**Hand-over after the customer visit: robotic lawn mower**

A garden retail group wants a battery lawn mower that steers itself by RTK satellite positioning. Their buyers send wire-guided mowers back because laying the boundary wire takes a weekend and it then gets cut. They plan 10,000 a year for private gardens.

What they ask for:

- **Lawn:** up to 1,000 m², all of it cut within one day, on slopes up to 30%.
- **Energy:** 18 V battery, 2 hours of mowing per charge at a mean draw of 60 W.
- **Cutting height:** 35 to 80 mm, set from the owner's phone.
- **Size and mass:** at most 750 long, 520 wide and 300 mm high, and 12.5 kg. One person carries it with one hand.
- **Environment:** outdoors from spring to autumn, in sun and rain, and hosed down afterwards. IP56. It should go home when it rains.
- **Safety:** certification to IEC 60335-2-107. Anyone must be able to stop it from above without hunting for a button. The blades must stand still within 2 seconds of that, or of the mower being lifted.
- **Obstacles:** it should see them where it can. If it touches one at full speed, it must notice and stop without damage.

What already exists and won't change:

- **Dock:** gives 23 V at 3 A through two sprung tips that press upward under the mower. They stand 240 mm apart, rise to 60 mm above the ground and can be pushed down to 45 mm.
- **RTK base:** sends its corrections at 868 MHz.

Factory cost has to stay under 300 euros, battery included and dock excluded. The buyer repeated that figure three times. Processes and suppliers are up to us.

---

I start with the area, because it sets speed and cutting width. A 220 mm cut at 0.5 m/s covers 0.11 m²/s. With a fifth lost to overlap, 1,000 m² takes 3.2 hours, which is two runs with one charge between them. Two such discs side by side would halve that, but they need 440 mm, and with about 100 mm from blade to skirt on each side the mower is 640 wide. The limit is 520, so it is one disc.

Two hours at 60 W is 120 Wh. Five lithium-ion cells in series give 18 V. Two in parallel hold 5 Ah, or 90 Wh, and fall short. Three hold 7.5 Ah, or 135 Wh, and recharge in 2.5 hours at the dock's 3 A.

**Wheels and slope**

Two driven wheels steer by their difference in speed, and two castors carry the other end. Driving all four would grip better, but two more gearmotors weigh 1.7 kg even without brakes, and their wheels weigh more than the castors they replace. On an 11 kg mower that makes at least 12.7 kg, over the limit, and the cost aim rules it out as well.

On a 30% slope gravity pulls with 108 × 0.287 = 31 N. With 10 N of rolling drag, each 220 mm wheel needs 41 / 2 × 0.11 = 2.3 N m. I choose an 18 V brushless motor with a 42 mm planetary gearbox of about 130:1, rated 4 N m and 10 at peak, at 43 rpm. The battery lies behind the axle so that roughly two thirds of the weight rests on the driven wheels.

Shorted windings only slow a wheel, and a stopped mower would creep down the slope. So each wheel motor has a spring-applied brake under its rear cover, which grips when its current goes. Holding takes 31 / 2 × 0.11 / 130 = 0.013 N m. I choose 0.05, which the gearbox turns into 6.5 N m at the wheel, still below its peak of 10. The brake makes the motor 20 mm longer and 100 g heavier. It takes 5 W to let go, and at half the voltage 1.25 W to stay off.

The shaft runs in a 6001 bearing close to the wheel, behind a lip seal. If the mower lands on one wheel at 3 g, that is 324 N. The weakest section is the step from 12 to 10 mm with two flats, 19 mm inside the tread's middle: 324 × 19 / 86 mm³ = 72 MPa. Even tripled by the notch there, it stays under the 345 MPa or so at which annealed 420 steel yields.

Those flats can't drive a polypropylene wheel directly. At 10 N m they would press on it with about 130 MPa. A sintered steel hexagon, 24 across and 14 long, brings that down to 7 MPa. Its spigot passes through the web, so the locknut tightens on steel and not on plastic that creeps.

**Changing the height without moving the dock contacts**

I could raise the whole body on its wheels. But the dock's tips follow only 15 mm, and the height range is 45. So the body stays put, with its contacts 54 mm above the lawn, and only the cutter moves.

The blade motor stands in a cup that slides on two 8 mm rods, from 30 to 90 mm of cutting height. Rods and screw stand beside the cup, so that travel and motor share the same height, and the lift frame ends 229 above the lawn. A small gearmotor turns a Tr8 × 2 screw through a 2:1 pair of gears: 180 / 2 × 2 = 180 mm/min, or 3 mm/s. The screw's lead angle is 5°, so it holds its height unpowered. The cup's weight hangs 68 mm from the screw on bushes only 22 long, and their friction roughly doubles the 7 N or so to be lifted. The drive is rated 150 N.

The cup passes through the floor of the sealed chassis, and a rubber bellows closes the gap.

A rigid bar cuts well, but a 220 × 30 × 2 mm steel bar at 3,000 rpm stores about 20 J for whatever it hits. Three swinging blades of 2.4 g carry 1 J each and fold back. Each pulls on its pivot with about 22 N. The motor gives 0.28 N m, or 88 W. A guard surrounds the disc, open to front and rear so that the grass meets the blades upright.

**Keeping water out**

I could seal the outer shell, but its seams are long and it has to end at the wheels. Instead a tub and lid form one closed box, and the shell is a dry-fitted skin with no wiring in it. A 4.5 mm sponge cord lies between rim and lid and is squeezed to 3. Fourteen screws stand outside it. Console and battery hatch have flat sponge gaskets, and a membrane vent evens out the pressure. Camera and rain sensor plug into sealed sockets in the lid.

**When it meets something, or someone**

At 0.5 m/s the mower carries ½ × 11 × 0.5² = 1.4 J. The bumper behind the wheels slides 16 mm against two springs of 3 N/mm, preloaded by 3 mm: 2 × ½ × 3 × (19² − 3²) = 1.06 J. The braking wheels have to take the rest, and rubber rings end the stroke. Magnets and Hall sensors report a touch after 3.4 mm without a hole in the tub. The camera looks the same way.

Each castor drops 10 mm when it is lifted off the lawn, and a Hall sensor sees it. If the wheel end rises first, the inertial sensor has to notice the tilt. For stopping by hand there is a red bar, 99 × 38, on top. Its two sensors have a magnet each, and either one cuts the lift and the current that holds the wheel brakes off, and shorts the windings of all three motors in hardware. Only the START key sets it running again.

**Making 10,000 a year under 300 euros**

At this volume moulds pay for themselves, and they let one piece carry bosses, ribs and seats that I would otherwise buy and fit. So the tub is the frame, without any metal chassis. Nearly every moulded wall gets draft, and side cores are kept for holes and recesses that can't be drawn with the rest. ASA goes where sun falls on visible faces, PP on skirt, arches, comb and drive wheels, ABS on the hidden tub and lid, and PA6-GF30 on motor mounts, cup, lift frame, disc and forks. Blades are blanked from 420 strip, hardened and ground. The three brushless motors have a driver board each, all of one kind, and 67 of the screws are the same 3.9 × 16.

Motors, battery, receiver with its 868 MHz radio, antennas, camera, display, bearings and seals are bought.

Most cables from the comb end run along the tub's walls to plugs on the main board. The blade motor's leads have a loop for the 60 mm stroke. The console's lead is long enough to be plugged in with the lid raised.

Assembly goes from the tub upward: bushes, rods, castors, bellows, cutter, lift, drives, boards, then the lid with its finished console. Battery and hatch follow from below, then handle, bumper, comb and shell, and last the wheels and the disc. Blades come off with one screw each, and the battery comes out through the hatch with six screws and a strap.

**Check against the brief**

The rear handle still has to change, and the mower can't be released until that and the points left open below are settled.

- **1,000 m² in a day:** met on paper. 3.2 h of mowing and 2.5 h of charging make 5.7 h, without time for turning.
- **18 V, 2 h at 60 W:** met on paper with new cells, 135 / (60 + 2.5) = 2.16 h with both wheel brakes held off. Once a tenth of the capacity is lost, it is 1.94 h. The buyer must say whether aged cells have to last 2 h too; if so, the pack needs 3 Ah cells instead of 2.5. What holds the brakes off is to be measured: the pair may draw 135 / 2 − 60 = 7.5 W. Wet, tall grass loads the blade motor beyond that mean and shortens the run.
- **30% slope:** torque met, 2.3 of 4 N m. Grip is to be tested: the wheels need a friction of about 0.7, because the mower climbs with them uphill. With its mass at about axle height, that moves 31 × 110 / 350 = 10 N of their 69 N to the castors. Rubber on wet grass seldom grips that well, so unless the lugs prove it, the tread must bite deeper or the wheels carry more of the weight.
- **Height 35 to 80 mm:** met, 30 to 90, set by motor over Wi-Fi. At 30 the bellows is folded almost solid.
- **Size:** met, 671 × 458 × 260 mm of the 750 × 520 × 300 allowed.
- **Mass:** 11 kg against a limit of 12.5, an estimate to be weighed. The modelled pieces come to about 9.8 kg with the wheel brakes, which leaves 1.2 kg for cables and the parts on the boards.
- **One-hand carrying:** to be tested. The rear handle leaves 34 mm for the fingers, but the mower hangs about 620 mm down from it.
- **IP56:** to be tested.
- **Rain:** met, with two pins on the console.
- **Sun:** not shown. How hot battery and boards get in their closed, dark boxes, mowing and charging, must be worked out against their limits.
- **Stop from above:** met on level ground, by the red bar, which trips when either end is pressed. On a 30% slope the wheel brakes hold nearly four times what is needed, but the tyres need a friction of 31 / 59 = 0.53, to be tested along with the climb.
- **IEC 60335-2-107 and blades still in 2 s:** missed for a lift by the rear handle, otherwise to be tested. In that lift the castors leave the lawn last, so only the inertial sensor can notice in time. The handle must give a little when someone pulls on it, and trip the red bar's circuit through a Hall sensor of its own. Its guides, springs and end stops have to be worked out, with the pull that trips it and a place for magnet and sensor clear of the bumper's. The model still has it screwed fast. Gripped by the bumper or a wheel arch instead, the wheel end still has only the inertial sensor, so lifts there, slow ones above all, must be tested too. The guard's open front and rear rely on the distance to the outer edges, about 150 mm at the comb's foot.
- **Obstacles:** not shown yet, even for a square touch at the bumper end. Down a 30% slope gravity adds 31 × 0.016 = 0.5 J, which leaves 0.8 J to the braking wheels, besides what their motors' rotors carry. The speed at which they manage that has to be worked out, and the controller must keep to it. A touch at the bumper's corner loads mostly one spring and is to be tested. The comb end has neither bumper nor camera, and a knock there is felt only through the inertial sensor and the wheels' current. To save a second bumper, the controller allows full speed only with the bumper leading. Comb first the mower does 0.2 m/s at most and carries ½ × 11 × 0.2² = 0.22 J, a knock that still needs trying. At full speed it climbs with the wheel end uphill, so grip and cut have to be tested that way round.
- **Dock:** met, contacts 240 apart at 54 mm, between the tips' 45 and 60.
- **RTK base:** met, 868 MHz radio and antenna.
- **300 euros:** not costed. Passive castors, the plastic tub as frame, the single kind of driver board and the common screw serve it. The two wheel brakes add to the cost. Parts, moulds and assembly must be priced and added up before release.

One more weak spot: a blocked lift pushes with 300 N or more before its current limit holds it, which frame and floor must bear. Their stresses are still to be calculated.

design.py (build123d, millimetres) builds the pieces and their assembly, and ends with product, the parts list, where each made piece names the folder of its shop programs. Its other words: bodies: what moves as one, the first standing still; joins: how the copies of a body hold; joints: a tree, each at 0 in the pose drawn; stops: copies that meet at the end of a range; couples: gears, screws, belts and cables; rolls: how it runs on the floor; springs: their two ends; cables: drawn only; order: each copy with the way it comes from, and how far; show: about six seconds of the product at work; along: threaded on before the wire is fixed; slings: cloth or cord fast to two bodies; limbs: a latch, tab or flap that bends as part of its piece; yearly: how many are made in a year; spec: the ratings, loads, sizes and flows of such a product; drives: what moves each axis; tools: tool points with their payload; unit: two parts of one bought reducer or screw. Part 1 of 3:

FILE: design.py
"""RTK robotic lawn mower: a sealed chassis under a moulded shell, on two drive wheels and two castors.

x runs across the mower and y along it, with the comb at -y; the drive axle is y = 0 and the lawn z = 0.
"""

import functools
import math

from build123d import *


WALL = 2.5  # small covers and trim
SHELL_WALL, CHASSIS_WALL = 3, 3
SEAM = 0.8  # at the slanted seams of the shell

REAMED = 0.03  # a reamed seat lies this much under its nominal size
PRESS, GLUE_GAP = 0.08, 0.15  # on the diameter: how much a moulded seat is tighter than its bush, or wider than its magnet
BUSH_PLAY = 0.12  # a plain bearing's bore is sold this much over its size, and loses 0.05 of it as it is pressed in
MAGNET_D, MAGNET_T = 6, 3

# Thread-forming screws: (diameter, boss, pilot hole, clearance hole)
BIG, SMALL = (3.9, 8, 3.1, 4.4), (2.9, 6, 2.35, 3.4)

# ---- Axes
WHEEL_R, WHEEL_W, WHEEL_X = 110, 40, 187  # WHEEL_X: the wheel's inner face
AXLE_Z = WHEEL_R
CUTTER_Y, CUT_D = -172, 220
CUT_LOW, CUT_HEIGHT, CUT_HIGH = 30, 60, 90
CASTOR_X, CASTOR_Y, CASTOR_R, TRAIL, CASTOR_DROP = 95, -331, 40, 22, 10
BUMPER_TRAVEL, STOP_TRAVEL = 16, 3

# ---- The skin. Each row is one half of a line round the body, from the nose to the tail: (x, y, z).
SKIN = (
    # foot
    ((0, -438, 20), (79, -438, 20), (157, -429, 20), (206, -357, 20), (217, -259, 20), (221, -162, 20), (220, -71, 20), (212, 20, 20), (208, 110, 20), (192, 186, 20), (100, 216, 20), (0, 216, 20)),
    # edge of the flare
    ((0, -435, 97), (78, -435, 97), (155, -426, 96), (203, -356, 95), (214, -258, 96), (218, -162, 97), (217, -71, 93), (209, 20, 86), (206, 110, 76), (190, 184, 70), (100, 214, 70), (0, 214, 70)),
    # waist
    ((0, -425, 131), (73, -425, 131), (145, -406, 130), (192, -341, 128), (204, -253, 126), (205, -161, 124), (205, -71, 121), (203, 20, 117), (204, 109, 111), (188, 183, 106), (99, 212, 106), (0, 212, 106)),
    # lower edge of the shoulder
    ((0, -413, 228), (65, -413, 228), (129, -391, 227), (175, -329, 225), (188, -246, 220), (188, -159, 213), (188, -69, 206), (192, 21, 197), (196, 105, 183), (182, 176, 160), (96, 208, 162), (0, 208, 162)),
    # upper edge of the shoulder
    ((0, -405, 240), (62, -405, 240), (120, -384, 238), (160, -326, 235), (170, -244, 232), (170, -159, 230), (172, -69, 227), (178, 21, 221), (182, 98, 205), (168, 164, 189), (91, 196, 189), (0, 196, 189)),
    # crown
    ((0, -380, 243), (44, -380, 243), (86, -362, 243), (112, -315, 243), (119, -242, 244), (119, -160, 245), (119, -70, 245), (119, 5, 243), (114, 52, 236), (96, 86, 229), (52, 98, 231), (0, 98, 232)),
    # middle
    ((0, -300, 251), (10, -300, 251), (20, -295, 251), (26, -275, 251), (28, -230, 251), (28, -180, 251), (28, -130, 251), (28, -95, 251), (26, -68, 251), (20, -54, 251), (10, -50, 251), (0, -50, 251)))
SKIN_BLENDS = (0, 7, 12, 8, 12, 0, 0)  # how far each row's crease is rounded
SKIN_STEPS = (3, 4, 4, 4, 5, 18, 8, 10, 14, 5, 3)  # section points between two columns: most where the fenders rise
FENDER_R, FENDER_BLEND, FENDER_END, FENDER_DRAFT = 132, 0.18, 250, 0.03  # the blend is a share of the radius
HUMP = (
    ((0, 70, 140), (30, 70, 140), (68, 76, 140), (68, 140, 140), (61, 201, 140), (28, 204, 140), (0, 204, 140)),  # root, inside the hood
    ((0, 80, 230), (28, 80, 230), (62, 84, 227), (62, 140, 207), (57, 200, 172), (27, 203, 170), (0, 203, 170)),  # rim of the foot
    ((0, 103, 230), (24, 103, 230), (45, 104, 229), (47, 144, 214), (52, 198, 190), (27, 202, 188), (0, 202, 188)),  # foot
    ((0, 126, 242), (22, 126, 242), (41, 126, 242), (42, 154, 241), (42, 187, 237), (23, 189, 237), (0, 189, 237)),  # edge of the roof
    ((0, 140, 243), (10, 140, 243), (20, 140, 243), (20, 145, 243), (20, 150, 243), (10, 150, 243), (0, 150, 243)))  # roof
HUMP_BLENDS, HUMP_STEPS = (0, 0, 7, 9, 0), (3, 5, 5, 5, 5, 3)

# ---- Seams, seen from the side: (y, z, corner radius)
EDGE_Z, BELT_Z, EDGE_LOW, BELT_LOW, TAIL_Z = 209, 187, 139, 91, 122
COVER_EDGE = ((-520, EDGE_Z, 0), (-277, EDGE_Z, 30), (-209, EDGE_LOW, 20), (0, EDGE_LOW, 0), (40, TAIL_Z, 0), (300, TAIL_Z, 0))
BELT_EDGE = ((-520, BELT_Z, 0), (-292, BELT_Z, 30), (-212, BELT_LOW, 22), (300, BELT_LOW, 0))
SKIRT_EDGE = ((-520, 48, 0), (-325, 48, 400), (-190, 42, 400), (300, 42, 0))
COVER_SIDE = ((213, 110), (208, 260))  # where the shell ends at the wheels, seen from the front: (x, z)
SKIRT_SIDE = ((224.5, 20), (223, 105), (210, 155), (207, 260))
SHELL_SPLIT_Y = -60  # belt and skirt end in front of this
WINDOW = ((0, -396), (42, -391), (64, -381), (78, -365), (87, -339), (90, -300), (89, -245), (86, -185), (82, -125), (77, -83), (66, -55), (44, -37), (0, -32))
LABEL_W, LABEL_H, LABEL_Z, LABEL_DEPTH, LABEL_FIELDS = 163, 22, 162.5, 0.7, 8
CAMERA_Z, CAMERA_PORT, CAMERA_POST, CAMERA_FOOT = 220, 18, (25, 147), 208

# Screws of the shell, on the +x side: (x, y, height of the face that they clamp to)
BELT_SCREWS = ((55, -399, EDGE_Z), (163, -312, EDGE_Z))
ARCH_SCREWS = ((169, -99, 200), (169, 123, 168))
BODY_SCREWS = ((168, -240, 208), (168, -58, 208), (168, 62, 198))
FLANK_SCREW = (189, -150, BELT_LOW + 3)
LUG = 3
GASKET_T, GASKET_GAP = 3, 2.1  # sponge under console and hatch

# ---- Wheel arch
ARCH_X, ARCH_R, ARCH_LIP, ARCH_SEAM_X, ARCH_SEAM_R, ARCH_IN_X = 224, 125, 119, 209, 128, 180
ARCH_FOOT, ARCH_LEG_R, ARCH_LUG = 43, 127.4, 16
ARCH_W = ARCH_X - ARCH_IN_X

# ---- Comb
COMB_TOP, COMB_FOOT, COMB_TOP_X, COMB_FOOT_X = 99, 46, 138, 170
COMB_Y, COMB_R, COMB_RAKE, COMB_LEDGE, COMB_TAIL = -442, 750, 16, 16, -323  # its face is an arc, raked back toward the foot
COMB_RIBS, COMB_PITCH, COMB_KNEE, COMB_FLANK = 19, 16, 60, 22
COMB_DRAFT = 0.6
COMB_SCREWS = ((16, -366), (48, -365), (32, CASTOR_Y))  # two rows take the moment of a knock
COMB_TONGUE = ((128, COMB_Y), (128, -400), (92, -380), (60, -358), (46, -350), (44, COMB_TAIL + 1))
COMB_GUSSETS, GUSSET_ROOT = ((8, -326), (24, -326), (40, -326), (56, -364), (88, -383), (120, -403)), 3.2  # (x, y of the rear end), clear of the castors

# ---- Bumper
BUMPER_HALF, BUMPER_END_Y, BUMPER_Y, BUMPER_R, BUMPER_CORNER = 215, 156, 229, 1100, 40
BUMPER_LOW, BUMPER_HIGH, BUMPER_CHAMFER = 58, 109, 11
BUMPER_EDGE = ((0, 198), (135, 198), (185, BUMPER_END_Y), (260, BUMPER_END_Y))  # its open side, from above
BUMPER_NOTCH = (160, 208)  # in its lower wall, for the handle and the hand on it: width and y
BUMPER_Z, GUIDE_X, FEELER_X = 88, 100, 55  # guide screws and magnet posts
FEELER_D, FEELER_TIP, FEELER_MAGNET = 13, 154.5, (10, 5)
PAD_Y, GUIDE_Y, GUIDE_LENGTH, BUFFER_T = 159, 170, 30, 3
SPRING_SEAT_Y, SLEEVE_Y = GUIDE_Y + GUIDE_LENGTH - 3, GUIDE_Y + BUFFER_T + BUMPER_TRAVEL

# ---- Console, in its own plane: the origin is the middle of its top face
CONSOLE_Y, CONSOLE_Z, CONSOLE_TILT = -240, 247, 2
CONSOLE = Location((0, CONSOLE_Y, CONSOLE_Z), (CONSOLE_TILT, 0, 0))
OPENING = tuple((x, y - CONSOLE_Y) for x, y in WINDOW)
PLATEAU = ((0, -147), (32, -143), (55, -132), (70, -112), (79, -80), (81, -20), (78, 52), (73, 112), (63, 148), (39, 168), (0, 174))
SHELF_Z, CONSOLE_RIM, ROOF_Z = -8, -15, -26.5  # ROOF_Z: the top of the lid
# The sealed room under the console, (x, y, corner radius): a tongue of it reaches between the stop bar's posts, which stand outside
COLLAR_X, CONSOLE_SCREW_X = 68.5, 60
COLLAR, COLLAR_GASKET = ((COLLAR_X, -122, 40), (COLLAR_X, 109, 8), (25, 109, -4), (25, 150, 8)), (-1.5, 4)
LID_OPENING = ((88, -76, 103), (115, -20, 28))  # (width, from y, to y): wider round the lift frame
LENS = ((0, 8), (28, 9), (47, 17), (56, 38), (58, 64), (56, 87), (46, 99), (24, 102), (0, 102.5))
LENS_T, LENS_SINK, BEZEL_W, BEZEL_H = 2, 1.5, 3.5, 1.2
SCREEN_W, SCREEN_L, SCREEN_Y = 84, 36, 64
KEY_Y, KEY_W, KEY_L = 33, 9, 6
KEYS = [(18 * k, KEY_Y) for k in range(-2, 3)]
DISPLAY_TOP, DISPLAY_SCREWS, SWITCH_H = -12.5, ((17, 21), (49, 31), (49, 97)), 5
KEYPAD_H, KEYPAD_SQUEEZE, KEY_PLAY = -LENS_SINK - WALL - DISPLAY_TOP, 1, 0.35
STOP = ((0, 109), (18, 109), (32, 109), (42, 110), (48, 115), (49, 123), (44, 133), (32, 142), (16, 146), (0, 147))
STOP_TOP, STOP_FOOT = 6.5, -1
STOP_FLOOR, STOP_SLEEVE, STOP_LAND = -7, -18, STOP_TOP - WALL - STOP_TRAVEL  # the bar lands on its sleeves, well above the floor of its well
STOP_POST, STOP_MAGNET, STOP_MAGNET_Z, STOP_DRAIN = (36, 123), (16, 123), -3.5, (35.5, 112.5)
# The screws stand close along the gasket, and keep the lid's flat roof up against it: (x, y, end of the blind pilot hole)
CONSOLE_SCREWS = ((36, -108, -WALL), *((CONSOLE_SCREW_X, y, -WALL) for y in (-36, 36, 98)), (16, 139, STOP_FLOOR - WALL))
PUCK_Y, PUCK_R, PUCK_TOP_R, PUCK_H, NECK_R = -69, 60, 47, 13.5, 50
PUCK_PCD = 80
GROUND_D, GROUND_T, COAX_HOLE = 92, 0.5, 7
RAIN_Y, RAIN_W, RAIN_L, RAIN_FLOOR = 191, 20, 16, SHELF_Z - 3
RAIN_BODY, RAIN_AT = (14, 8), (0, RAIN_Y + 1.5)

# ---- Drive wheel, along its own z from the inner face
TYRE_R, RIM_R, RING_R, CAP_R, LUGS = 101, 97.4, 94, 85, 18
WEB_Z, HEX, HEX_LENGTH, SNAP_R, SNAP_Z = 15, 24, 14, 80.5, 33
DRIVER_SPIGOT, DRIVER_L = 15, HEX_LENGTH + CHASSIS_WALL - 0.04  # the spigot passes through the web: the nut tightens on steel, and its washer only nips the web

# ---- Chassis
TUB_HALF, TUB_FRONT, TUB_REAR, TUB_CORNERS, TUB_DRAFT = 146, -380, 160, (95, 40), 2
FLOOR_LOW, FLOOR_HIGH, STEP_Y = 62, 122, -48  # undersides
FLANGE_Z, RIM_Z, LID_Z, LID_LOW, LID_STEP_Y = 153, 163, 166, 190, 10
DECK, BILGE = FLOOR_HIGH + CHASSIS_WALL, FLOOR_LOW + CHASSIS_WALL  # the floors' upper faces
EAR = 9.5  # from the wall to the lid's screws
LID_SCREWS = ((90, -382), *((TUB_HALF + EAR, y) for y in (-285, -195, -110, 0, 105)), (55, TUB_REAR + EAR))
CORD = 4.5  # sponge, squeezed by a third
LID_SOCKETS, VENT, PLUG_TAIL = ((-22, 100), (22, 100)), (-80, 62), (18, 0, 13)  # camera and rain sensor; where the lead leaves a plug
RADIO_AERIAL, WIFI_AERIAL, AERIAL_T = (95, -30), (85, 88), 0.8  # under the lid's roof, in the console's plane, and under its tail
NICHE_HALF, NICHE_Y, NICHE_TOP = 86, 136.6, 96  # under the rear edge: room for the hand and for the bumper's magnets
SWITCH_AT, SWITCH_CUT, SWITCH_WELL, SWITCH_TABS = (-111, 122, FLOOR_LOW + 8), (22, 30), (28, 36), (12, 14, 29)  # the standard 22 x 30 cut-out of a rocker switch
BAY_W, BAY_L, BAY_Y, BAY_TOP, PACK = 106, 76, 76, 122, (100, 70, 58)
LEAD_HOLE_Y, PLUG_H, PAD_SIZE, PAD_T = 51, 22, (90, 36, 4), 3
STRAP_X, STRAP_L, STRAP_W, STRAP_R, STRAP_T = 63, 142, 20, 4, 1.5
HATCH_W, HATCH_L, HATCH_RIM, HATCH_DEPTH, HATCH_RADII, HATCH_STUD = 182, 120, 17, 6, (16, 5.5), 8
HATCH_SCREWS = [(x, BAY_Y + y) for x, y in ((-82.5, -28), (82.5, -28), (-82.5, 28), (82.5, 28), (0, -51.5), (0, 51.5))]
HANDLE_X, HANDLE_Y, HANDLE_BAR, HANDLE_Z, HANDLE_SCREWS = 77, 179, 16, (FLOOR_LOW, 77), (144, 153)
CONTACT, CONTACT_PITCH, CONTACT_W, CONTACT_T, CONTACT_RISE = (120, 66), 56, 16, 0.8, 7
CONTACT_BEND, CONTACT_SLOPE, CONTACT_CROWN, CONTACT_END, CONTACT_HOLE = 1.5, 45, 20, 6, 4.4
CONTACT_SLEEVE, CONTACT_GROOVE = 6, (9.8, 1.15)  # a brass spacer takes each screw's pull past the floor; round it lies an O-ring 6 x 1.5

# ---- Drive: a 42 mm planetary gearmotor with a brake under its rear cover and a 12 mm shaft, in a 6001 bearing
MOUNT_X, MOUNT_SCREW, PLATE_D, PLATE_T, PLATE_PCD, PLATE_SINK = 158, 31, 62, 3, 51, 6.8
GEARBOX_D, GEARBOX_PCD, GEARBOX_SPIGOT, GEARMOTOR_L, SHAFT_D, SHAFT_END = 42, 35, 25, 128, 12, (10, 8.2)  # the end: diameter, across its two flats
BEARING_Z, BEARING_D, BEARING_W, LIP_SEAL_W = 11, 28, 8, 5
SEAT_R = 33.5  # the bore in the tub that centres the mount
PLATE_BORE, DRIVER_BORE = GEARBOX_SPIGOT + 0.1, tuple(size + 0.12 for size in SHAFT_END)

# ---- Cutter; heights count from the blades, and on the cup and its guard from CUP_Z
DISC_R, BLADE_R, BLADES = 92, 83, 3
BLADE_L, BLADE_W, BLADE_T, BLADE_HOLE, BLADE_PLAY, BLADE_BEVEL = 35, 18, 0.6, 6.3, 1.2, 15
BLADE_EYE = BLADE_L - (CUT_D / 2 - BLADE_R)
HUB_Z, HUB_D, HUB_FLANGE, HUB_BOSS, HUB_H, HUB_PILOT, HUB_PCD, SET_SCREW_Z = 9, 40, 5, 18, 13, 12, 30, 9
HUB_PILOT_H, HUB_CHAMFER = 2.5, 0.4
SPINDLE_D, SPINDLE_FLAT, MOTOR_D, MOTOR_L, MOTOR_PCD = 8, 3.5, 50, 58, 36
MOTOR_SPIGOT, SPINDLE_SEAL_D, SPINDLE_SEAL_Z = 18, 16, -4.5
CUP_Z, CUP_H, CUP_FLANGE, CUP_R, GUARD_R, GUARD_PCD = 29, 91, 4, 37.4, 119, 62
GUARD_MOUTH, GUARD_MOUTH_Z = 57, -12  # open so many degrees to each side of the way, front and rear, up to that height
SLEEVE, GUIDE_BUSH, LEAD_IN = (75, 97), (10, 21), 0.5  # on the cup; outside and length of the bush in each sleeve, under its 1 mm flange
WELL_R, WELL_COLLAR, BELLOWS_R, CUFF_WALL, FOLDS = 40.5, 7, 57.3, 2, 3
BEAD, BARB, BEAD_L = 0.8, 0.25, 2.2  # each cuff is tied behind one: a bead on the cup, and on the tub's collar a barb as high as its mould can strip
BELLOWS_L = CUT_HEIGHT + CUP_Z + CUP_H - CUP_FLANGE - DECK
CUFFS = (WELL_R + CHASSIS_WALL - 0.2, CUP_R + 0.7)  # inner radii, on the tub's collar and on the cup

# ---- Lift: Tr8 x 2 screw and two 8 mm rods; y counts from the cutter
GUIDE_ROD, ROD_D, SCREW_Y, LEAD, NUT_PITCH, HOME_Y = (46, -50), 8, -68, 2, 16, 65
SOCKET_Z, FRAME_Z = CUT_LOW + CUP_Z + SLEEVE[0], CUT_HIGH + CUP_Z + SLEEVE[1] + 1
FRAME_LEGS, FRAME_FOOT = ((32, -84), (22, -118)), DECK + 13
MODULE, PINION_TEETH, GEAR_TEETH, GEAR_W, GEAR_Z = 1, 18, 36, 6, FRAME_Z + 6.5
FRAME_RIM, PINION_HUB = 12, 4.8
LIFT_MOTOR_Y, LIFT_MOTOR_PITCH = SCREW_Y - MODULE * (PINION_TEETH + GEAR_TEETH) / 2, 17

# ---- Castors
CASTOR_W, CASTOR_RIM, CASTOR_AXLE, FORK_GAP, CROWN_Z, FORK_TOP = 26, 36, 6, 30, 85, 105
STEM_D, STEM_Z, STEM_L, STEM_SEAT, CASTOR_SOCKET = 10, 89, 63, 10 - REAMED, (106, 136)
CASTOR_BUSH, CASTOR_BOSS = 12, 18
JOURNAL_D = STEM_D - 0.15  # 0.22 of play in the pressed bushes, 0.2 in frost: the castor drops by its own weight
CLIP_Z, CLIP_GROOVE, STEM_CHAMFER = CASTOR_SOCKET[1] + 1 + CASTOR_DROP, (8, 1.1), 0.6

# ---- Boards: size, pitch of the holes, and (x, y, z, turn) of each copy
BOARD_T, BOARD_R, BOARD_HOLE = 1.6, 2, 3.2
MAIN_SIZE, MAIN_HOLES, MAIN_AT = (150, 96), (92, 60), (0, BAY_Y, 135, 0)
DRIVER_SIZE, DRIVER_HOLES = (72, 54), (62, 44)
DRIVERS_AT = ((-96, -88, 135, 0), (96, -88, 135, 0), (-101, -185, 135, 90))
RECEIVER_AT = (101, -215, 135, 90)
HALL_SIZE, HALL_HOLES = (34, 20), (26, 0)
# Each Hall board trips at 3.5 mT. A castor gives 10.7 loaded and 1.9 dropped, and the cutter trips 10 above its lowest height.
# A bumper magnet gives 8 at rest, falls under 3.5 after 3.4 mm and stays under it as it passes on: a lost or turned magnet reads as a bump.
# The sensors count a field that runs upward through them: north points up on the castors, the cup and the stop bar, and toward the tub in the bumper.
HALLS_AT = (*((side * CASTOR_X, CASTOR_Y + 11, 161, 180) for side in (-1, 1)), *((side * FEELER_X, 144.6, NICHE_TOP + 5.5, 0) for side in (-1, 1)), (0, CUTTER_Y + HOME_Y + 8, 135, 180))
DISPLAY_OUTLINE = ((-54, 16), (54, 16), (54, 104), (20, 104), (20, 130), (-20, 130), (-20, 104), (-54, 104))  # its tongue reaches under the stop bar
MAIN_NOTCH = (22, 30)  # lets the battery's lead through

# ---- Sockets on the boards: (x, y, turn), and the cables' channel along the walls
MAIN_SOCKETS = {
    "left power": (-64, -40, 0), "left control": (-28, -42, 0), "right control": (25, -42, 0), "home": (46, -42, 0), "right power": (64, -40, 0), "battery": (-30, -26, 0), "switch": (-30, -6, 0), "display": (28, -27, 0),
    "blade power": (-67, -18, 90), "blade control": (-69, 2, 90), "left castor": (-69, 20, 90), "lift": (69, -18, 90), "receiver": (69, 2, 90), "right castor": (69, 20, 90),
    "left bumper": (-55, 40, 0), "camera": (-22, 42, 0), "charge": (0, 40, 0), "rain": (22, 42, 0), "right bumper": (55, 40, 0)}
DRIVER_SOCKETS = {"power": (-19, 20, 0), "phases": (10, 20, 0), "control": (-16, -22, 0), "sensors": (14, -22, 0)}
HALL_SOCKET, HALL_SENSOR, DISPLAY_SOCKET = (0, -5, 0), (0, 7), (32, 96, 0)
RECEIVER_SOCKETS, WIFI_MODULE, WIFI_SOCKET = {"link": (0, 22, 0), "antenna": (-26, 0, 0), "radio": (-24, -14, 0)}, (35.5, 9, 0), (41, 13)
SOCKET_H, CHANNEL_X, CABLE_POSTS, CABLE_POST_Z = 6, 137.5, ((131, -268), (131, -132)), 152


# ---------------------------------------------------------------- shapes that recur

def lean(length, degrees):
    return abs(length) * math.tan(math.radians(degrees))


def both(points):
    """The points and their mirror images across the middle plane."""
    return [(side * p[0], *p[1:]) for p in points for side in (-1, 1)]


def circle_of(count, radius, start=0):
    return [(radius * math.cos(a), radius * math.sin(a)) for a in (math.radians(start + 360 * k / count) for k in range(count))]


def board_holes(pitch, at=(0, 0, 0, 0)):
    """Where a board's screws stand."""
    spots = sorted({(i * pitch[0] / 2, j * pitch[1] / 2) for i in (-1, 1) for j in (-1, 1)})
    return [tuple((Pos(*at[:3]) * Rot(Z=at[3]) * Pos(*spot)).position) for spot in spots]


def peg(d, z0, z1, at=(0, 0), draft=0.6):
    """A round boss or core pin, d across at z0, that narrows by its draft toward z1."""
    plane = Plane((*at[:2], z0), z_dir=(0, 0, z1 - z0))
    if not draft:
        return Solid.make_cylinder(d / 2, abs(z1 - z0), plane)
    return Solid.make_cone(d / 2, d / 2 - lean(z1 - z0, draft), abs(z1 - z0), plane)


def rod(d, z0, z1, at=(0, 0)):
    return peg(d, z0, z1, at, 0)


def pin(d, z0, z1, edge=LEAD_IN):
    """A rod with both ends chamfered; z0 is its lower end."""
    return turned((0, z0), (d / 2 - edge, z0), (d / 2, z0 + edge), (d / 2, z1 - edge), (d / 2 - edge, z1), (0, z1))


def lead_in(d, z, way, at=(0, 0)):
    """The chamfer at the mouth z of a bore that runs up (way 1) or down (way -1)."""
    return peg(d + 2 * LEAD_IN, z, z + 2 * LEAD_IN * way, at, 45)


def bead(r, z, high):
    """A bead round a wall of radius r, from z upward."""
    return turned((r - 1, z), (r, z), (r + high, z + high), (r + high, z + BEAD_L - high), (r, z + BEAD_L), (r - 1, z + BEAD_L))


def block(w, l, z0, z1, at=(0, 0), r=0, draft=1.0):
    """A w x l block with corner radius r at z0, that narrows by its draft toward z1."""
    with BuildPart() as shape:
        with BuildSketch(Plane.XY.offset(z0)), Locations(at[:2]):
            RectangleRounded(w, l, r) if r else Rectangle(w, l)
        extrude(amount=abs(z1 - z0), dir=(0, 0, z1 - z0), taper=draft)
    return shape.part


def rib(start, end, root, z0, z1, draft=0.6):
    """A rib from one point to another, root thick at z0."""
    run = Vector(*end[:2]) - Vector(*start[:2])
    return Pos(*start[:2]) * Rot(Z=math.degrees(math.atan2(run.Y, run.X))) * block(run.length, root, z0, z1, (run.length / 2, 0), draft=draft)


def turned(*profile):
    """The (r, z) outline revolved about z."""
    with BuildPart() as shape:
        with BuildSketch(Plane.XZ):
            Polygon(*profile, align=None)
        revolve(axis=Axis.Z)
    return shape.part


def ring(inside, outside, z0, z1):
    return turned((inside / 2, z0), (outside / 2, z0), (outside / 2, z1), (inside / 2, z1))


def d_shape(d, flat, z0, z1):
    """A shaft or its bore, with a flat on the +x side."""
    return rod(d, z0, z1) - block(d, 2 * d, z0, z1, (flat + d / 2, 0), draft=0)


def two_flats(d, across, z0, z1):
    """A shaft or its bore, with a flat on each side."""
    return rod(d, z0, z1) & block(across, 2 * d, z0, z1, draft=0)


def hexagon(across, z0, z1, draft=0.0):
    with BuildPart() as shape:
        with BuildSketch(Plane.XY.offset(z0)):
            RegularPolygon(across / 2, 6, major_radius=False)
        extrude(amount=abs(z1 - z0), dir=(0, 0, z1 - z0), taper=draft)
    return shape.part


def outline(half, inset=0.0, z=0.0):
    """The smooth closed line through the points of its +x half, drawn in by inset."""
    points = [*half, *((-x, y) for x, y in half[-2:0:-1])]
    line = Edge.make_spline([Vector(x, y, z) for x, y in points], periodic=True)
    spots = [k / 60 for k in range(60)]
    return Wire([Edge.make_spline([line @ t + Vector(0, 0, 1).cross(line % t) * inset for t in spots], periodic=True, parameters=list(range(61)))])


def pad(half, *levels):
    """A solid on that outline, through (inset, z) levels."""
    return Solid.make_loft([outline(half, inset, z) for inset, z in levels], ruled=True)


# ---------------------------------------------------------------- the skin

def blended(points, t):
    """The point at t on the smooth curve that runs along the points, from the second to the last but one."""
    i = min(int(t), len(points) - 4)
    f = t - i
    weights = ((1 - f) ** 3, 3 * f ** 3 - 6 * f * f + 4, -3 * f ** 3 + 3 * f * f + 3 * f + 1, f ** 3)
    return tuple(sum(w * p[k] for w, p in zip(weights, points[i:i + 4])) / 6 for k in range(3))


def soft_max(a, b, blend):
    return max(a, b) + max(blend - abs(a - b), 0) ** 3 / (6 * blend * blend)


def over_wheel(x, y, z):
    """Swells the body out to the fender, a barrel about the axle with upright sides below it."""
    up = z - AXLE_Z
    radius = max(math.hypot(y, (1 - FENDER_DRAFT) * max(up, 0)) + FENDER_DRAFT * up, 1)
    swell = -soft_max(-FENDER_R / radius, -FENDER_END / max(x, 1), FENDER_BLEND / 2)
    swell = soft_max(1, swell, FENDER_BLEND * (x / 200) ** 2 + 0.001)
    return x * swell, y * swell, AXLE_Z + (up * swell if up > 0 else up)


def lofted(rows, blends, steps, pitch, wall, shape=lambda *p: p):
    """The symmetric solid that runs along the rows with their creases rounded; with wall, the room inside it."""
    net = []
    for k, (row, blend) in enumerate(zip(rows, blends)):
        def toward(other):
            return [tuple(a + (b - a) * 1.3 * blend / (math.dist(p, q) + 2 * blend) for a, b in zip(p, q)) for p, q in zip(row, other)]
        net += [toward(rows[k - 1]), row, toward(rows[k + 1])] if blend else [row]
    beyond = lambda row, before: [tuple(2 * a - b for a, b in zip(p, q)) for p, q in zip(row, before)]
    net = [beyond(net[0], net[1]), *net, beyond(net[-1], net[-2])]
    net = [[(-row[1][0], *row[1][1:]), *row, (-row[-2][0], *row[-2][1:])] for row in net]
    along = [k + i / n for k, n in enumerate(steps) for i in range(n)] + [len(steps)]
    middle = [row[len(row) // 3] for row in net]
    counts = [max(3, round(math.dist(blended(middle, k), blended(middle, k + 1)) / pitch)) for k in range(len(net) - 3)]
    levels, sections = [k + i / n for k, n in enumerate(counts) for i in range(n)] + [len(counts)], []
    for level in levels:
        line, above = ([blended(column, level + d) for column in zip(*net)] for d in (0, 0.001))
        half = []
        for t in along:
            point = Vector(shape(*blended(line, t)))
            tangent = Vector(shape(*blended(line, t + 0.001))) - point
            inward = (Vector(shape(*blended(above, t))) - point).cross(tangent).normalized()
            point += inward * wall
            half.append((point.X if 0 < t < len(steps) else 0, point.Y, point.Z))
        if level in (0, len(counts)):  # the two ends stay flat
            half = [(x, y, sum(p[2] for p in half) / len(half)) for x, y, _ in half]
        points = [(-x, y, z) for x, y, z in half[:0:-1]] + half[:-1]
        sections.append(Wire([Edge.make_spline(points, periodic=True, parameters=[-t for t in along[:0:-1]] + along)]))
    return Solid.make_loft(sections)


@functools.cache
def skin(wall=0.0):
    return lofted(SKIN, SKIN_BLENDS, SKIN_STEPS, 8, wall, over_wheel)


@functools.cache
def hump(wall=0.0):
    return lofted(HUMP, HUMP_BLENDS, HUMP_STEPS, 3, wall)


def beside(edge, side, gap=0.0):
    """All that lies above (side 1) or below (side -1) a seam."""
    with BuildPart() as region:
        with BuildSketch(Plane.YZ) as view:
            Polygon(*[(y - gap, z) for y, z, _ in edge][::side], *[(y - gap, 150 + 150 * side) for y in (edge[-1][0], edge[0][0])[::side]], align=None)
            for y, z, radius in edge:
                if radius:
                    fillet(view.vertices().sort_by_distance((y - gap, z))[0], radius)
        extrude(amount=300, both=True)
    return region.part


def between_wheels(side, end):
    """All that lies between the shell's two side edges, from the nose to y = end."""
    with BuildPart() as region:
        with BuildSketch(Plane.XZ.offset(-end)):
            Polygon(*side, *[(-x, z) for x, z in side[::-1]], align=None)
        extrude(amount=end + 500)
    return region.part


# ---------------------------------------------------------------- shell

def window_plug(inset):
    return CONSOLE * pad(OPENING, (inset + 0.6, CONSOLE_RIM + 1), (inset - 1, 20))


def camera_port():
    return Pos(0, 0, CAMERA_Z) * Rot(X=-90) * peg(CAMERA_PORT + 1.5, 240, 185)


def under_skin(x, y):
    """The height of the cover's inner face."""
    return max(p.Z for room in (skin(SHELL_WALL), hump(SHELL_WALL)) for p, _ in room.find_intersection_points(Axis((x, y, 0), (0, 0, 1))))


@functools.cache
def cover_outside():
    with BuildPart() as body:
        add(skin())
        add(between_wheels(COVER_SIDE, 280), mode=Mode.INTERSECT)
        add(hump())
        add(window_plug(0), mode=Mode.SUBTRACT)
    return body.part


@functools.cache
def cover_room():
    bosses = both(BELT_SCREWS + ARCH_SCREWS + BODY_SCREWS)
    with BuildPart() as room:
        add(skin(SHELL_WALL))
        add(between_wheels(COVER_SIDE, 280), mode=Mode.INTERSECT)
        add(hump(SHELL_WALL))
        add(window_plug(-WALL), mode=Mode.SUBTRACT)  # leaves the lip round the console
        add([peg(BIG[1], p[2], 260, p, -0.6) for p in bosses], mode=Mode.SUBTRACT)
        add([peg(BIG[2] + 0.15, p[2], under_skin(*p[:2]) - 1.5, p, 0.5) for p in bosses])
    return room.part


def make_cover():
    with BuildPart() as cover:
        add(cover_outside())
        add(beside(COVER_EDGE, 1), mode=Mode.INTERSECT)
        add(cover_room(), mode=Mode.SUBTRACT)
        add(camera_port(), mode=Mode.SUBTRACT)
    return cover.part


def outward(x, y, length=30):
    """A point beyond the shell's wall, straight out from a screw."""
    way = Vector(x, 0) if y > -200 else Vector(x - math.copysign(50, x), y + 270)
    return tuple(Vector(x, y) + way.normalized() * length)


@functools.cache
def belt_band():
    return between_wheels(SKIRT_SIDE, SHELL_SPLIT_Y) & beside(COVER_EDGE, -1, SEAM)


@functools.cache
def belt_outside():
    with BuildPart() as body:
        add(skin())
        add(belt_band(), mode=Mode.INTERSECT)
        add([peg(5, EDGE_LOW + 1, p[2] + 20, p) for p in both([FLANK_SCREW])], mode=Mode.SUBTRACT)
    return body.part


@functools.cache
def belt_room():
    with BuildPart() as room:
        add(skin(SHELL_WALL))
        for x, y, top in both(BELT_SCREWS):  # spacer tubes
            add([peg(9.4, top + 1, BELT_Z - 1, (x, y)), rib((x, y), outward(x, y), 2, top + 1, BELT_Z + 2)], mode=Mode.SUBTRACT)
            add(peg(BIG[3] + 0.4, BELT_Z - 2, top + 2, (x, y)))
        for x, y, foot in both([FLANK_SCREW]):
            add([peg(9, EDGE_LOW + 1, foot, (x, y)), rib((x, y), outward(x, y), 2.2, EDGE_LOW + 1, foot + 2)], mode=Mode.SUBTRACT)
            add(peg(BIG[2] + 0.15, foot, foot + 17, (x, y), 0.5))
        add(belt_band(), mode=Mode.INTERSECT)
    return room.part


def make_belt():
    with BuildPart() as belt:
        add(belt_outside())
        add(beside(BELT_EDGE, 1), mode=Mode.INTERSECT)
        add(belt_room(), mode=Mode.SUBTRACT)
    return belt.part


def comb_outline(inset, foot=COMB_FOOT, draft=COMB_DRAFT):
    """All that lies within the comb's outline, seen from the front and drawn in by inset; it narrows toward the nose."""
    slope = (COMB_FOOT_X - COMB_TOP_X) / (COMB_TOP - COMB_FOOT)
    half = lambda z: COMB_TOP_X + (COMB_TOP - z) * slope - inset * math.hypot(1, slope)
    top = COMB_TOP - inset
    with BuildPart() as region:
        with BuildSketch(Plane.XZ.offset(-COMB_TAIL)) as view:
            Polygon((-half(foot), foot), (half(foot), foot), (half(top), top), (-half(top), top), align=None)
            fillet(view.vertices().group_by(Axis.Y)[-1], 14 - inset)
        extrude(amount=160, taper=draft)
    return region.part


@functools.cache
def skirt_band():
    return between_wheels(SKIRT_SIDE, SHELL_SPLIT_Y) & beside(BELT_EDGE, -1, SEAM)


def skirt_reach():
    """All that lies above the skirt's lower edge and the notch for the comb."""
    return beside(SKIRT_EDGE, 1) - comb_outline(0, 0, 0)


@functools.cache
def skirt_outside():
    pitch = LABEL_W / LABEL_FIELDS
    with BuildPart() as fields:
        with BuildSketch(Plane.XZ.offset(400)), Locations((0, LABEL_Z)), GridLocations(pitch, 0, LABEL_FIELDS, 1):
            RectangleRounded(pitch - 1.2, LABEL_H, 1.5)
        extrude(amount=40)
        add(skin(LABEL_DEPTH), mode=Mode.SUBTRACT)
    with BuildPart() as body:
        add(skin())
        add(skirt_band(), mode=Mode.INTERSECT)
        add(fields.part, mode=Mode.SUBTRACT)  # the sunken strip for the warning symbols
    return body.part


@functools.cache
def skirt_room():
    with BuildPart() as room:
        add(skin(SHELL_WALL))
        for x, y, top in both([(*p[:2], BELT_Z) for p in BELT_SCREWS] + [(*FLANK_SCREW[:2], BELT_LOW)]):  # lugs
            add([peg(13, top + 1, top - LUG, (x, y), 1), rib((x, y), outward(x, y, 40), 12, top + 1, top - LUG, 1)], mode=Mode.SUBTRACT)
            add(peg(BIG[3] + 0.2, top - LUG - 1, top + 2, (x, y)))
        add(skirt_band(), mode=Mode.INTERSECT)
    return room.part


def make_skirt():
    with BuildPart() as skirt:
        add(skirt_outside())
        add(skirt_reach(), mode=Mode.INTERSECT)
        add(skirt_room(), mode=Mode.SUBTRACT)
    return skirt.part


def arch_section(rim):
    """The band's outer line and its inner one, (r, z), for this radius at its face."""
    seam, inner = ARCH_SEAM_X - ARCH_IN_X, ARCH_SEAM_R - WALL
    return ([(ARCH_SEAM_R + 0.5, 0), (ARCH_SEAM_R, seam), (rim + 0.2, ARCH_W - 1), (rim - 0.8, ARCH_W), (ARCH_LIP + 0.1, ARCH_W)],
            [(ARCH_LIP, ARCH_W - WALL), (rim - WALL + 0.4, ARCH_W - WALL), (inner, seam), (inner + 0.5, 0)])


def arch_sweep(section, web):
    """A section swept over the wheel and down in front of it, where a web from z = web[0] to web[1] follows the tread."""
    with BuildPart() as band:
        with BuildSketch(Plane.XZ):
            Polygon(*section(ARCH_R), align=None)
        revolve(axis=Axis.Z, revolution_arc=180)
        add(Solid.make_loft([Wire.make_polygon([(-r, y, z) for r, z in section(rim)]) for y, rim in ((0, ARCH_R), (-12, ARCH_LEG_R), (-80, ARCH_LEG_R))], ruled=True))
        add(block(40, 80, *web, (-ARCH_LIP + 18, -40), draft=0) - rod(2 * ARCH_LIP + 0.4, *web))
        add([block(80, 40, -1, ARCH_W + 1, (x, y - 20), draft=-1) for x, y in ((ARCH_R, 0.1), (-ARCH_R, ARCH_FOOT - AXLE_Z))], mode=Mode.SUBTRACT)
    return band.part


def arch_lugs():
    """(z, x, y) of each screw in the arch's own frame."""
    return [(x - ARCH_IN_X, y, z - AXLE_Z - LUG / 2) for x, y, z in (*ARCH_SCREWS, FLANK_SCREW)]


def arch_slots():
    return [block(BIG[3], 8, along - 10, along + BIG[3] / 2, (x, y), draft=0.5) for along, x, y in arch_lugs()]


def make_arch_right():
    """Its z runs along the axle from the band's inner edge, its x along the mower, and its y upward from the axle."""
    inner = 2 * (ARCH_SEAM_R - 1)
    with BuildPart() as arch:
        for along, x, y in arch_lugs():  # slotted lugs
            reach = 14 if along < 0 else 22  # toward the band
            middle, width = x - math.copysign(reach - ARCH_LUG / 2, x) / 2, reach + ARCH_LUG / 2
            add([block(width, LUG + 0.02, 0, end, (middle, y), draft=0.5) for end in ((18,) if along > 0 else (-18, 6))])
        add([*arch_slots(), peg(inner, -20, ARCH_W, draft=-0.5), block(inner, 100, -20, ARCH_W, (0, -50), draft=-0.5)], mode=Mode.SUBTRACT)
        add(arch_sweep(lambda rim: sum(arch_section(rim), []), (ARCH_W - WALL, ARCH_W)))
    return arch.part


def make_arch_left():
    with BuildPart() as arch:
        add(mirror(make_arch_right(), Plane.YZ, mode=Mode.PRIVATE))
    return arch.part


def behind_comb(back):
    """All that lies behind the comb's face, moved back."""
    rake = Vector(0, -COMB_RAKE / (COMB_TOP - COMB_FOOT), 1)
    foot = Vector(0, COMB_Y + COMB_R + COMB_RAKE + back, COMB_FOOT) - rake * 10
    return Solid.extrude(Face(Wire.make_circle(COMB_R, Plane(foot))), rake * 80)


def comb_body(back, rib_back, tip):
    """The comb as if it were solid: upright ribs grow out of its raked face, and turn under at their knee."""
    ribs, depth = [], 17
    for k in range(COMB_RIBS):
        x, root = (k - COMB_RIBS // 2) * COMB_PITCH, tip / 2 + lean(depth, COMB_FLANK)
        y = COMB_Y + COMB_R - math.sqrt(COMB_R ** 2 - x * x) + rib_back
        sections = [Wire.make_polygon([(x - root, y + under + depth, z), (x - tip / 2, y + under, z), (x + tip / 2, y + under, z), (x + root, y + under + depth, z)])
                    for z, under in ((COMB_TOP - 1, 2), (COMB_KNEE, 2), (COMB_FOOT - 3, 13))]
        ribs.append(Solid.make_loft(sections, ruled=True))
    return behind_comb(back).fuse(*ribs)


def comb_screws():
    """(x, y, height of the tongue's top) of each screw."""
    return [(x, y, COMB_TOP - lean(y - COMB_TAIL, COMB_DRAFT)) for x, y in both(COMB_SCREWS)]


def gusset(x, end):
    """Ties the comb's face to its tongue; it thins toward its rear end."""
    ends = ((COMB_Y, GUSSET_ROOT, COMB_FOOT + 1), (end, GUSSET_ROOT - 2 * lean(end - COMB_Y, 0.5), COMB_TOP - 8))
    return Solid.make_loft([Wire.make_polygon([(x - t / 2, y, foot), (x + t / 2, y, foot), (x + t / 2, y, COMB_TOP - 2), (x - t / 2, y, COMB_TOP - 2)]) for y, t, foot in ends], ruled=True)


def make_comb():
    with BuildPart() as tongue:  # screwed to the tub
        with BuildSketch(Plane.XY.offset(COMB_TOP - 10)):
            Polygon(*COMB_TONGUE, *[(-x, y) for x, y in COMB_TONGUE[::-1]], align=None)
        extrude(amount=20)
    with BuildPart() as comb:
        add(comb_body(0, 0, 1.6) & comb_outline(0))
        add(comb_body(LUG, 5, 1) & comb_outline(LUG, COMB_FOOT - 2), mode=Mode.SUBTRACT)
        add(behind_comb(COMB_LEDGE) - tongue.part, mode=Mode.SUBTRACT)
        add([gusset(*p) & behind_comb(LUG / 2) for p in both(COMB_GUSSETS)])
        add([rod(BIG[3], COMB_TOP + 1, COMB_TOP - LUG - 1, p) for p in both(COMB_SCREWS)], mode=Mode.SUBTRACT)
    return comb.part


def along_y(x, z):
    """Stands a shape on the rear: its z runs along +y."""
    return Pos(x, 0, z) * Rot(X=-90)


def bumper_body(inset):
    """The bumper as if it were solid, drawn in by inset."""
    with BuildPart() as body:
        with BuildSketch(Plane.XY.offset(BUMPER_LOW + inset)) as view:
            Polygon(*[(x * (BUMPER_HALF - inset - lean(y - BUMPER_END_Y, 1.5) * (1 if y > BUMPER_END_Y else -1)), y) for x, y in ((-1, 100), (1, 100), (1, 260), (-1, 260))], align=None)
            with Locations((0, BUMPER_Y - BUMPER_R)):
                Circle(BUMPER_R - inset, mode=Mode.INTERSECT)
            fillet(view.vertices().filter_by_position(Axis.Y, BUMPER_END_Y, BUMPER_Y).filter_by(lambda v: abs(v.X) > 1), BUMPER_CORNER - inset)
        extrude(amount=BUMPER_HIGH - BUMPER_LOW - 2 * inset)
        rims = body.edges().filter_by(Axis.Z, reverse=True).filter_by(lambda edge: edge.center().Y > 101).group_by(Axis.Z)
        chamfer(rims[-1], BUMPER_CHAMFER - 0.6 * inset)
        chamfer(body.edges().filter_by(lambda edge: edge.center().Y > 101).group_by(Axis.Z)[0], BUMPER_CHAMFER / 2 - 0.6 * inset)
        add(along_y(0, (BUMPER_LOW + BUMPER_HIGH) / 2) * block(500, BUMPER_HIGH - BUMPER_LOW - 2 * inset - 0.2, 120, 240), mode=Mode.INTERSECT)
    return body.part


def bumper_reach():
    """All that lies behind the bumper's open edge."""
    with BuildPart() as region:
        with BuildSketch():
            Polygon(*[(-x, y) for x, y in BUMPER_EDGE[:0:-1]], *BUMPER_EDGE[1:], (260, 300), (-260, 300), align=None)
        extrude(amount=200)
        add(along_y(0, BUMPER_LOW) * block(BUMPER_NOTCH[0], 24, SLEEVE_Y, BUMPER_NOTCH[1], r=3, draft=5), mode=Mode.SUBTRACT)
    return region.part


def make_bumper():
    outside = bumper_body(0)
    with BuildPart() as fittings:
        for side in (-1, 1):
            guide, feeler = along_y(side * GUIDE_X, BUMPER_Z), along_y(side * FEELER_X, BUMPER_Z)
            add([guide * peg(20, SPRING_SEAT_Y, BUMPER_Y, draft=-1), guide * peg(13, SPRING_SEAT_Y, SLEEVE_Y, draft=1)])
            add(feeler * peg(FEELER_D, FEELER_TIP, BUMPER_Y + 2, draft=-0.6))
            add([along_y(side * x, BUMPER_Z + 1) * block(2, 70, BUMPER_Y, y) for x, y in ((20, 210), (130, 204), (175, 190))])
        add(bumper_body(SHELL_WALL / 2), mode=Mode.INTERSECT)
    with BuildPart() as bumper:
        add(outside)
        add(bumper_body(SHELL_WALL), mode=Mode.SUBTRACT)
        add(bumper_reach(), mode=Mode.INTERSECT)
        add(fittings.part)
        for side in (-1, 1):
            guide, feeler = along_y(side * GUIDE_X, BUMPER_Z), along_y(side * FEELER_X, BUMPER_Z)
            add([guide * peg(14.5, SPRING_SEAT_Y + 3, BUMPER_Y + 5, draft=-1), guide * peg(8.7, SLEEVE_Y, SPRING_SEAT_Y + 3, draft=0.5)], mode=Mode.SUBTRACT)
            seat = FEELER_TIP + FEELER_MAGNET[1]
            add([feeler * peg(FEELER_MAGNET[0] + GLUE_GAP, FEELER_TIP, seat), feeler * peg(FEELER_D - 4.5, seat + WALL, BUMPER_Y + 5, draft=-0.6)], mode=Mode.SUBTRACT)
    return bumper.part


# ---------------------------------------------------------------- console

def puck_screws():
    return [(x, y + PUCK_Y) for x, y in circle_of(3, PUCK_PCD / 2, 90)]


def collar_corners(inset):
    """(x, y, radius) all round the sealed room, drawn in by inset."""
    half = [(x - inset, y - math.copysign(1, y) * inset, abs(r - inset)) for x, y, r in COLLAR]
    return half + [(-x, y, r) for x, y, r in half[::-1]]


def collar(inset, z0, z1, draft):
    with BuildPart() as shape:
        with BuildSketch(Plane.XY.offset(z0)) as view:
            Polygon(*[corner[:2] for corner in collar_corners(inset)], align=None)
            for x, y, radius in collar_corners(inset):
                fillet(view.vertices().sort_by_distance((x, y))[0], radius)
        extrude(amount=abs(z1 - z0), dir=(0, 0, z1 - z0), taper=draft)
    return shape.part


def key_holes(z0, z1, play):
    return [block(KEY_W + 2 * play, KEY_L + 2 * play, z0, z1, key, 2 + play) for key in KEYS]

def make_console():
    lens_floor = -LENS_SINK - WALL
    with BuildPart() as room:
        add([pad(OPENING, (4.3, CONSOLE_RIM - 1), (4.6, SHELF_Z - WALL)), pad(PLATEAU, (2, SHELF_Z - WALL), (3.2, -4.4), (5, -WALL))])
        add([pad(LENS, (BEZEL_W - WALL, 0), (BEZEL_W - WALL + 0.2, lens_floor)), pad(STOP, (-3.4, 0), (-3.1, STOP_FLOOR - WALL))], mode=Mode.SUBTRACT)
        add(block(RAIN_W + 2 * WALL, RAIN_L + 2 * WALL, SHELF_Z, RAIN_FLOOR - WALL, (0, RAIN_Y), 4 + WALL), mode=Mode.SUBTRACT)
    with BuildPart() as console:
        add([pad(OPENING, (1.8, CONSOLE_RIM), (2.1, SHELF_Z)), pad(PLATEAU, (0, SHELF_Z), (1, -3), (4, 0))])
        add(room.part, mode=Mode.SUBTRACT)
        add(collar(-0.3, -1, ROOF_Z + GASKET_GAP, 1) - collar(WALL - 0.4, ROOF_Z, 0, 1))  # the wall that seals on the lid
        add(pad(LENS, (-0.9, -0.5), (0.2, BEZEL_H - 0.3), (1, BEZEL_H)))  # the bezel round the lens
        add(turned((NECK_R - 2.2, -1), (NECK_R + 0.05, -1), (NECK_R - 0.05, 4.5), (NECK_R - 0.6, 5.2), (NECK_R - 2, 5.2)).moved(Pos(0, PUCK_Y)))
        add([peg(BIG[1], ROOF_Z, -1, p, -0.6) for p in both(CONSOLE_SCREWS)])  # bosses and sleeves
        add([peg(SMALL[1], DISPLAY_TOP, -1, p, -0.6) for p in both(DISPLAY_SCREWS)])
        add([peg(12, STOP_SLEEVE, STOP_FLOOR - 1, p, -1) for p in both([STOP_POST])])
        add([pad(LENS, (BEZEL_W - 0.3, BEZEL_H + 1), (BEZEL_W - 0.2, -LENS_SINK)), pad(STOP, (-0.9, 1), (-0.7, STOP_FLOOR))], mode=Mode.SUBTRACT)
        add([peg(12.4, STOP_FLOOR - 1, STOP_LAND, p, 1) for p in both([STOP_POST])])  # the sleeves' mouths stand above any water
        add([block(11, 3.5, STOP_FLOOR, STOP_FLOOR - WALL, p, 1.5) for p in both([STOP_DRAIN])], mode=Mode.SUBTRACT)  # the well drains at its low edge, outside the seal
        add([block(SCREEN_W + 0.2, SCREEN_L + 0.2, 0, lens_floor, (0, SCREEN_Y), 1), *key_holes(0, lens_floor, 0.4)], mode=Mode.SUBTRACT)
        add(block(RAIN_W, RAIN_L, SHELF_Z, RAIN_FLOOR, (0, RAIN_Y), 4, 3), mode=Mode.SUBTRACT)  # the rain sensor's recess
        add([block(*size, RAIN_FLOOR, RAIN_FLOOR - WALL, at, 0.7) for size, at in ((RAIN_BODY, RAIN_AT), ((8, 2), (0, RAIN_Y - 6.3)))], mode=Mode.SUBTRACT)  # its seat and drain
        add([peg(BIG[2] + 0.2, ROOF_Z, p[2], p, 0.5) for p in both(CONSOLE_SCREWS)], mode=Mode.SUBTRACT)
        add([peg(SMALL[2] + 0.1, DISPLAY_TOP, -3.6, p, 0.5) for p in both(DISPLAY_SCREWS)], mode=Mode.SUBTRACT)
        add([peg(8.1, STOP_SLEEVE, STOP_LAND, p, 0.5) for p in both([STOP_POST])], mode=Mode.SUBTRACT)
        add([peg(SMALL[3], 0, -WALL, p) for p in puck_screws()] + [peg(COAX_HOLE, 0, -WALL, (0, PUCK_Y))], mode=Mode.SUBTRACT)
    return console.part


def make_console_gasket():
    with BuildPart() as gasket:
        add(collar(COLLAR_GASKET[0], 0, GASKET_T, 0))
        add(collar(COLLAR_GASKET[1], 0, GASKET_T, 0), mode=Mode.SUBTRACT)
    return gasket.part


def make_lens():
    with BuildPart() as lens:
        add(pad(LENS, (BEZEL_W, 0), (BEZEL_W + 0.1, LENS_T - 0.4), (BEZEL_W + 0.5, LENS_T)))
        add(key_holes(LENS_T, 0, 0.35), mode=Mode.SUBTRACT)
    return lens.part


def make_keypad():
    """A mat that is squeezed between board and console, with a key over each switch."""
    with BuildPart() as keypad:
        add(block(88, 14, -KEYPAD_SQUEEZE, KEYPAD_H, (0, KEY_Y), 2))
        add(block(84, 10, -KEYPAD_SQUEEZE, KEYPAD_H - 1.2, (0, KEY_Y), 1), mode=Mode.SUBTRACT)
        add([block(KEY_W, KEY_L, KEYPAD_H, 1 - DISPLAY_TOP, key, 2) for key in KEYS])
        add([peg(3.5, KEYPAD_H - 1, SWITCH_H + KEY_PLAY, key, 2) for key in KEYS])
    return keypad.part


def make_stop_bar():
    ceiling = STOP_TOP - WALL
    with BuildPart() as bar:
        add(pad(STOP, (0, STOP_FOOT), (0, STOP_FOOT + 1.8), (0.25, STOP_TOP - 1.6), (0.7, STOP_TOP - 0.5), (1.8, STOP_TOP)))
        add(pad(STOP, (2.1, STOP_FOOT), (2.4, ceiling)), mode=Mode.SUBTRACT)
        add([peg(6.9, STOP_SLEEVE, ceiling, p, -0.5) for p in both([STOP_POST])] + [peg(9, STOP_MAGNET_Z, ceiling, p, -1) for p in both([STOP_MAGNET])])
        add([peg(SMALL[2] + 0.15, STOP_SLEEVE, ceiling, p, 0.5) for p in both([STOP_POST])], mode=Mode.SUBTRACT)
        add([shape for p in both([STOP_MAGNET]) for shape in (peg(MAGNET_D + GLUE_GAP, STOP_MAGNET_Z, STOP_MAGNET_Z + MAGNET_T, p), peg(4.5, STOP_MAGNET_Z + MAGNET_T, ceiling, p))], mode=Mode.SUBTRACT)
    return bar.part


def make_antenna_cap():
    under, seal = PUCK_H - WALL, NECK_R + 2.3
    with BuildPart() as cap:
        add(turned((0, PUCK_H), (PUCK_TOP_R - 0.6, PUCK_H), (PUCK_TOP_R, PUCK_H - 0.6), (PUCK_TOP_R + 0.1, PUCK_H - 1.3), (PUCK_R - 6, PUCK_H - 1.9), (PUCK_R - 2, PUCK_H - 3), (PUCK_R - 0.3, PUCK_H - 5), (PUCK_R, 4), (PUCK_R, 2),
                   (PUCK_R - 2.2, 2), (PUCK_R - 2.5, PUCK_H - 5.6), (seal + 2.2, PUCK_H - 4.4), (seal + 2, 0.3), (seal + 0.5, 0.3), (seal, 1), (seal - 0.05, 3.7), (NECK_R + 0.6, 3.7), (NECK_R + 0.5, PUCK_H - 4.2), (PUCK_TOP_R - 1, PUCK_H - 3.6), (PUCK_TOP_R - 3, under), (0, under)))
        add([peg(SMALL[1], GROUND_T, under + 1, p, -0.6) for p in circle_of(3, PUCK_PCD / 2, 90)])
        add([peg(SMALL[2] + 0.1, GROUND_T, under, p, 0.5) for p in circle_of(3, PUCK_PCD / 2, 90)], mode=Mode.SUBTRACT)
    return cap.part


def make_ground_plane():
    with BuildPart() as plane:
        Cylinder(GROUND_D / 2, GROUND_T, align=(Align.CENTER, Align.CENTER, Align.MIN))
        Hole(COAX_HOLE / 2)
        with PolarLocations(PUCK_PCD / 2, 3, 90):
            Hole(SMALL[3] / 2)
    return plane.part


# ---------------------------------------------------------------- drive wheels

def rim_section():
    """The wheel's rim, on which the tread is moulded: widest at the web."""
    top = WEB_Z + CHASSIS_WALL
    return [(RING_R + 0.6, 2), (RIM_R - 0.2, 2), (RIM_R, top), (RIM_R - 0.2, WHEEL_W - 2), (RING_R + 0.6, WHEEL_W - 2), (RING_R + 0.3, top)]


def make_wheel():
    top = WEB_Z + CHASSIS_WALL
    with BuildPart() as wheel:
        add([turned(*rim_section()), ring(DRIVER_SPIGOT + 0.15, 2 * RING_R + 3, WEB_Z, top)])
        add(turned((SNAP_R, top), (SNAP_R + WALL, top), (SNAP_R + WALL - 0.3, SNAP_Z + 2), (SNAP_R + 0.2, SNAP_Z + 2), (SNAP_R - 0.6, SNAP_Z + 0.6), (SNAP_R - 0.6, SNAP_Z), (SNAP_R + 0.2, SNAP_Z)))  # holds the cap
        add(hexagon(HEX + 6.6, WEB_Z, WEB_Z - HEX_LENGTH, 1))
        add([rib(a, b, 2.2, WEB_Z, 3) for a, b in zip(circle_of(12, HEX / 2 + 1), circle_of(12, RING_R + 2))])
        add(hexagon(HEX + 0.1, WEB_Z, 0, -0.5), mode=Mode.SUBTRACT)
        add([peg(8, WEB_Z, top, p) for p in circle_of(3, SNAP_R - 7, 15)], mode=Mode.SUBTRACT)  # drains, through which the cap is pushed off
    return wheel.part


def make_tread():
    middle = WHEEL_W / 2

    def lug(side):
        ends = [Wire.make_polygon([(TYRE_R - 1.5, -root, z), (TYRE_R + 2, -waist, z), (tip, -1, z), (tip, 1, z), (TYRE_R + 2, waist, z), (TYRE_R - 1.5, root, z)])
                for z, root, waist, tip in ((middle, 3.6, 2.1, WHEEL_R), (middle + side * middle, 3.3, 1.8, WHEEL_R - 2.5))]
        return Rot(Z=90 / LUGS * (1 - side)) * Solid.make_loft(ends, ruled=True)
    with BuildPart() as tread:
        add(turned((RING_R + 0.6, 0), (TYRE_R - 0.4, 0), (TYRE_R, middle), (TYRE_R - 0.4, WHEEL_W), (RING_R + 0.6, WHEEL_W), *rim_section()[4::-1]))
        with PolarLocations(0, LUGS):
            add([lug(1), lug(-1)])
    return tread.part


def make_wheel_ring():
    seat = SNAP_Z + 2
    with BuildPart() as trim:
        add(turned((SNAP_R + 0.2, seat), (CAP_R + 2.6, seat), (CAP_R + 2.7, WHEEL_W - WALL), (RING_R, WHEEL_W - WALL), (RING_R, WHEEL_W - 0.4), (RING_R - 0.6, WHEEL_W + 0.1),
                   (CAP_R + 0.3, WHEEL_W + 0.4), (CAP_R + 0.2, WHEEL_W - WALL), (SNAP_R + 0.3, WHEEL_W - WALL)))
    return trim.part


def make_wheel_cap():
    under, skirt, dome = WHEEL_W - WALL, SNAP_R - 0.62, 2
    with BuildPart() as cap:
        with BuildSketch(Plane.XZ):
            with BuildLine():
                TangentArc((0, WHEEL_W + dome), (CAP_R - 0.3, WHEEL_W + 0.2), tangent=(1, 0))
                Polyline((CAP_R - 0.3, WHEEL_W + 0.2), (CAP_R - 0.1, WHEEL_W - 0.2), (CAP_R - 0.1, under), (skirt + 0.1, under), (skirt, SNAP_Z - 0.2), (skirt + 0.6, SNAP_Z - 0.2), (skirt + 0.6, SNAP_Z - 1.4), (skirt - 0.4, SNAP_Z - 4), (skirt - 1.5, SNAP_Z - 4), (skirt - 1.7, under + 0.4))
                TangentArc((0, under + dome), (skirt - 1.7, under + 0.4), tangent=(1, 0))
                Line((0, under + dome), (0, WHEEL_W + dome))
            make_face()
        revolve(axis=Axis.Z)
    return cap.part


def make_wheel_driver():
    with BuildPart() as driver:
        add([hexagon(HEX, 0, HEX_LENGTH), rod(DRIVER_SPIGOT, HEX_LENGTH, DRIVER_L)])
        add(two_flats(*DRIVER_BORE, 0, DRIVER_L), mode=Mode.SUBTRACT)
    return driver.part
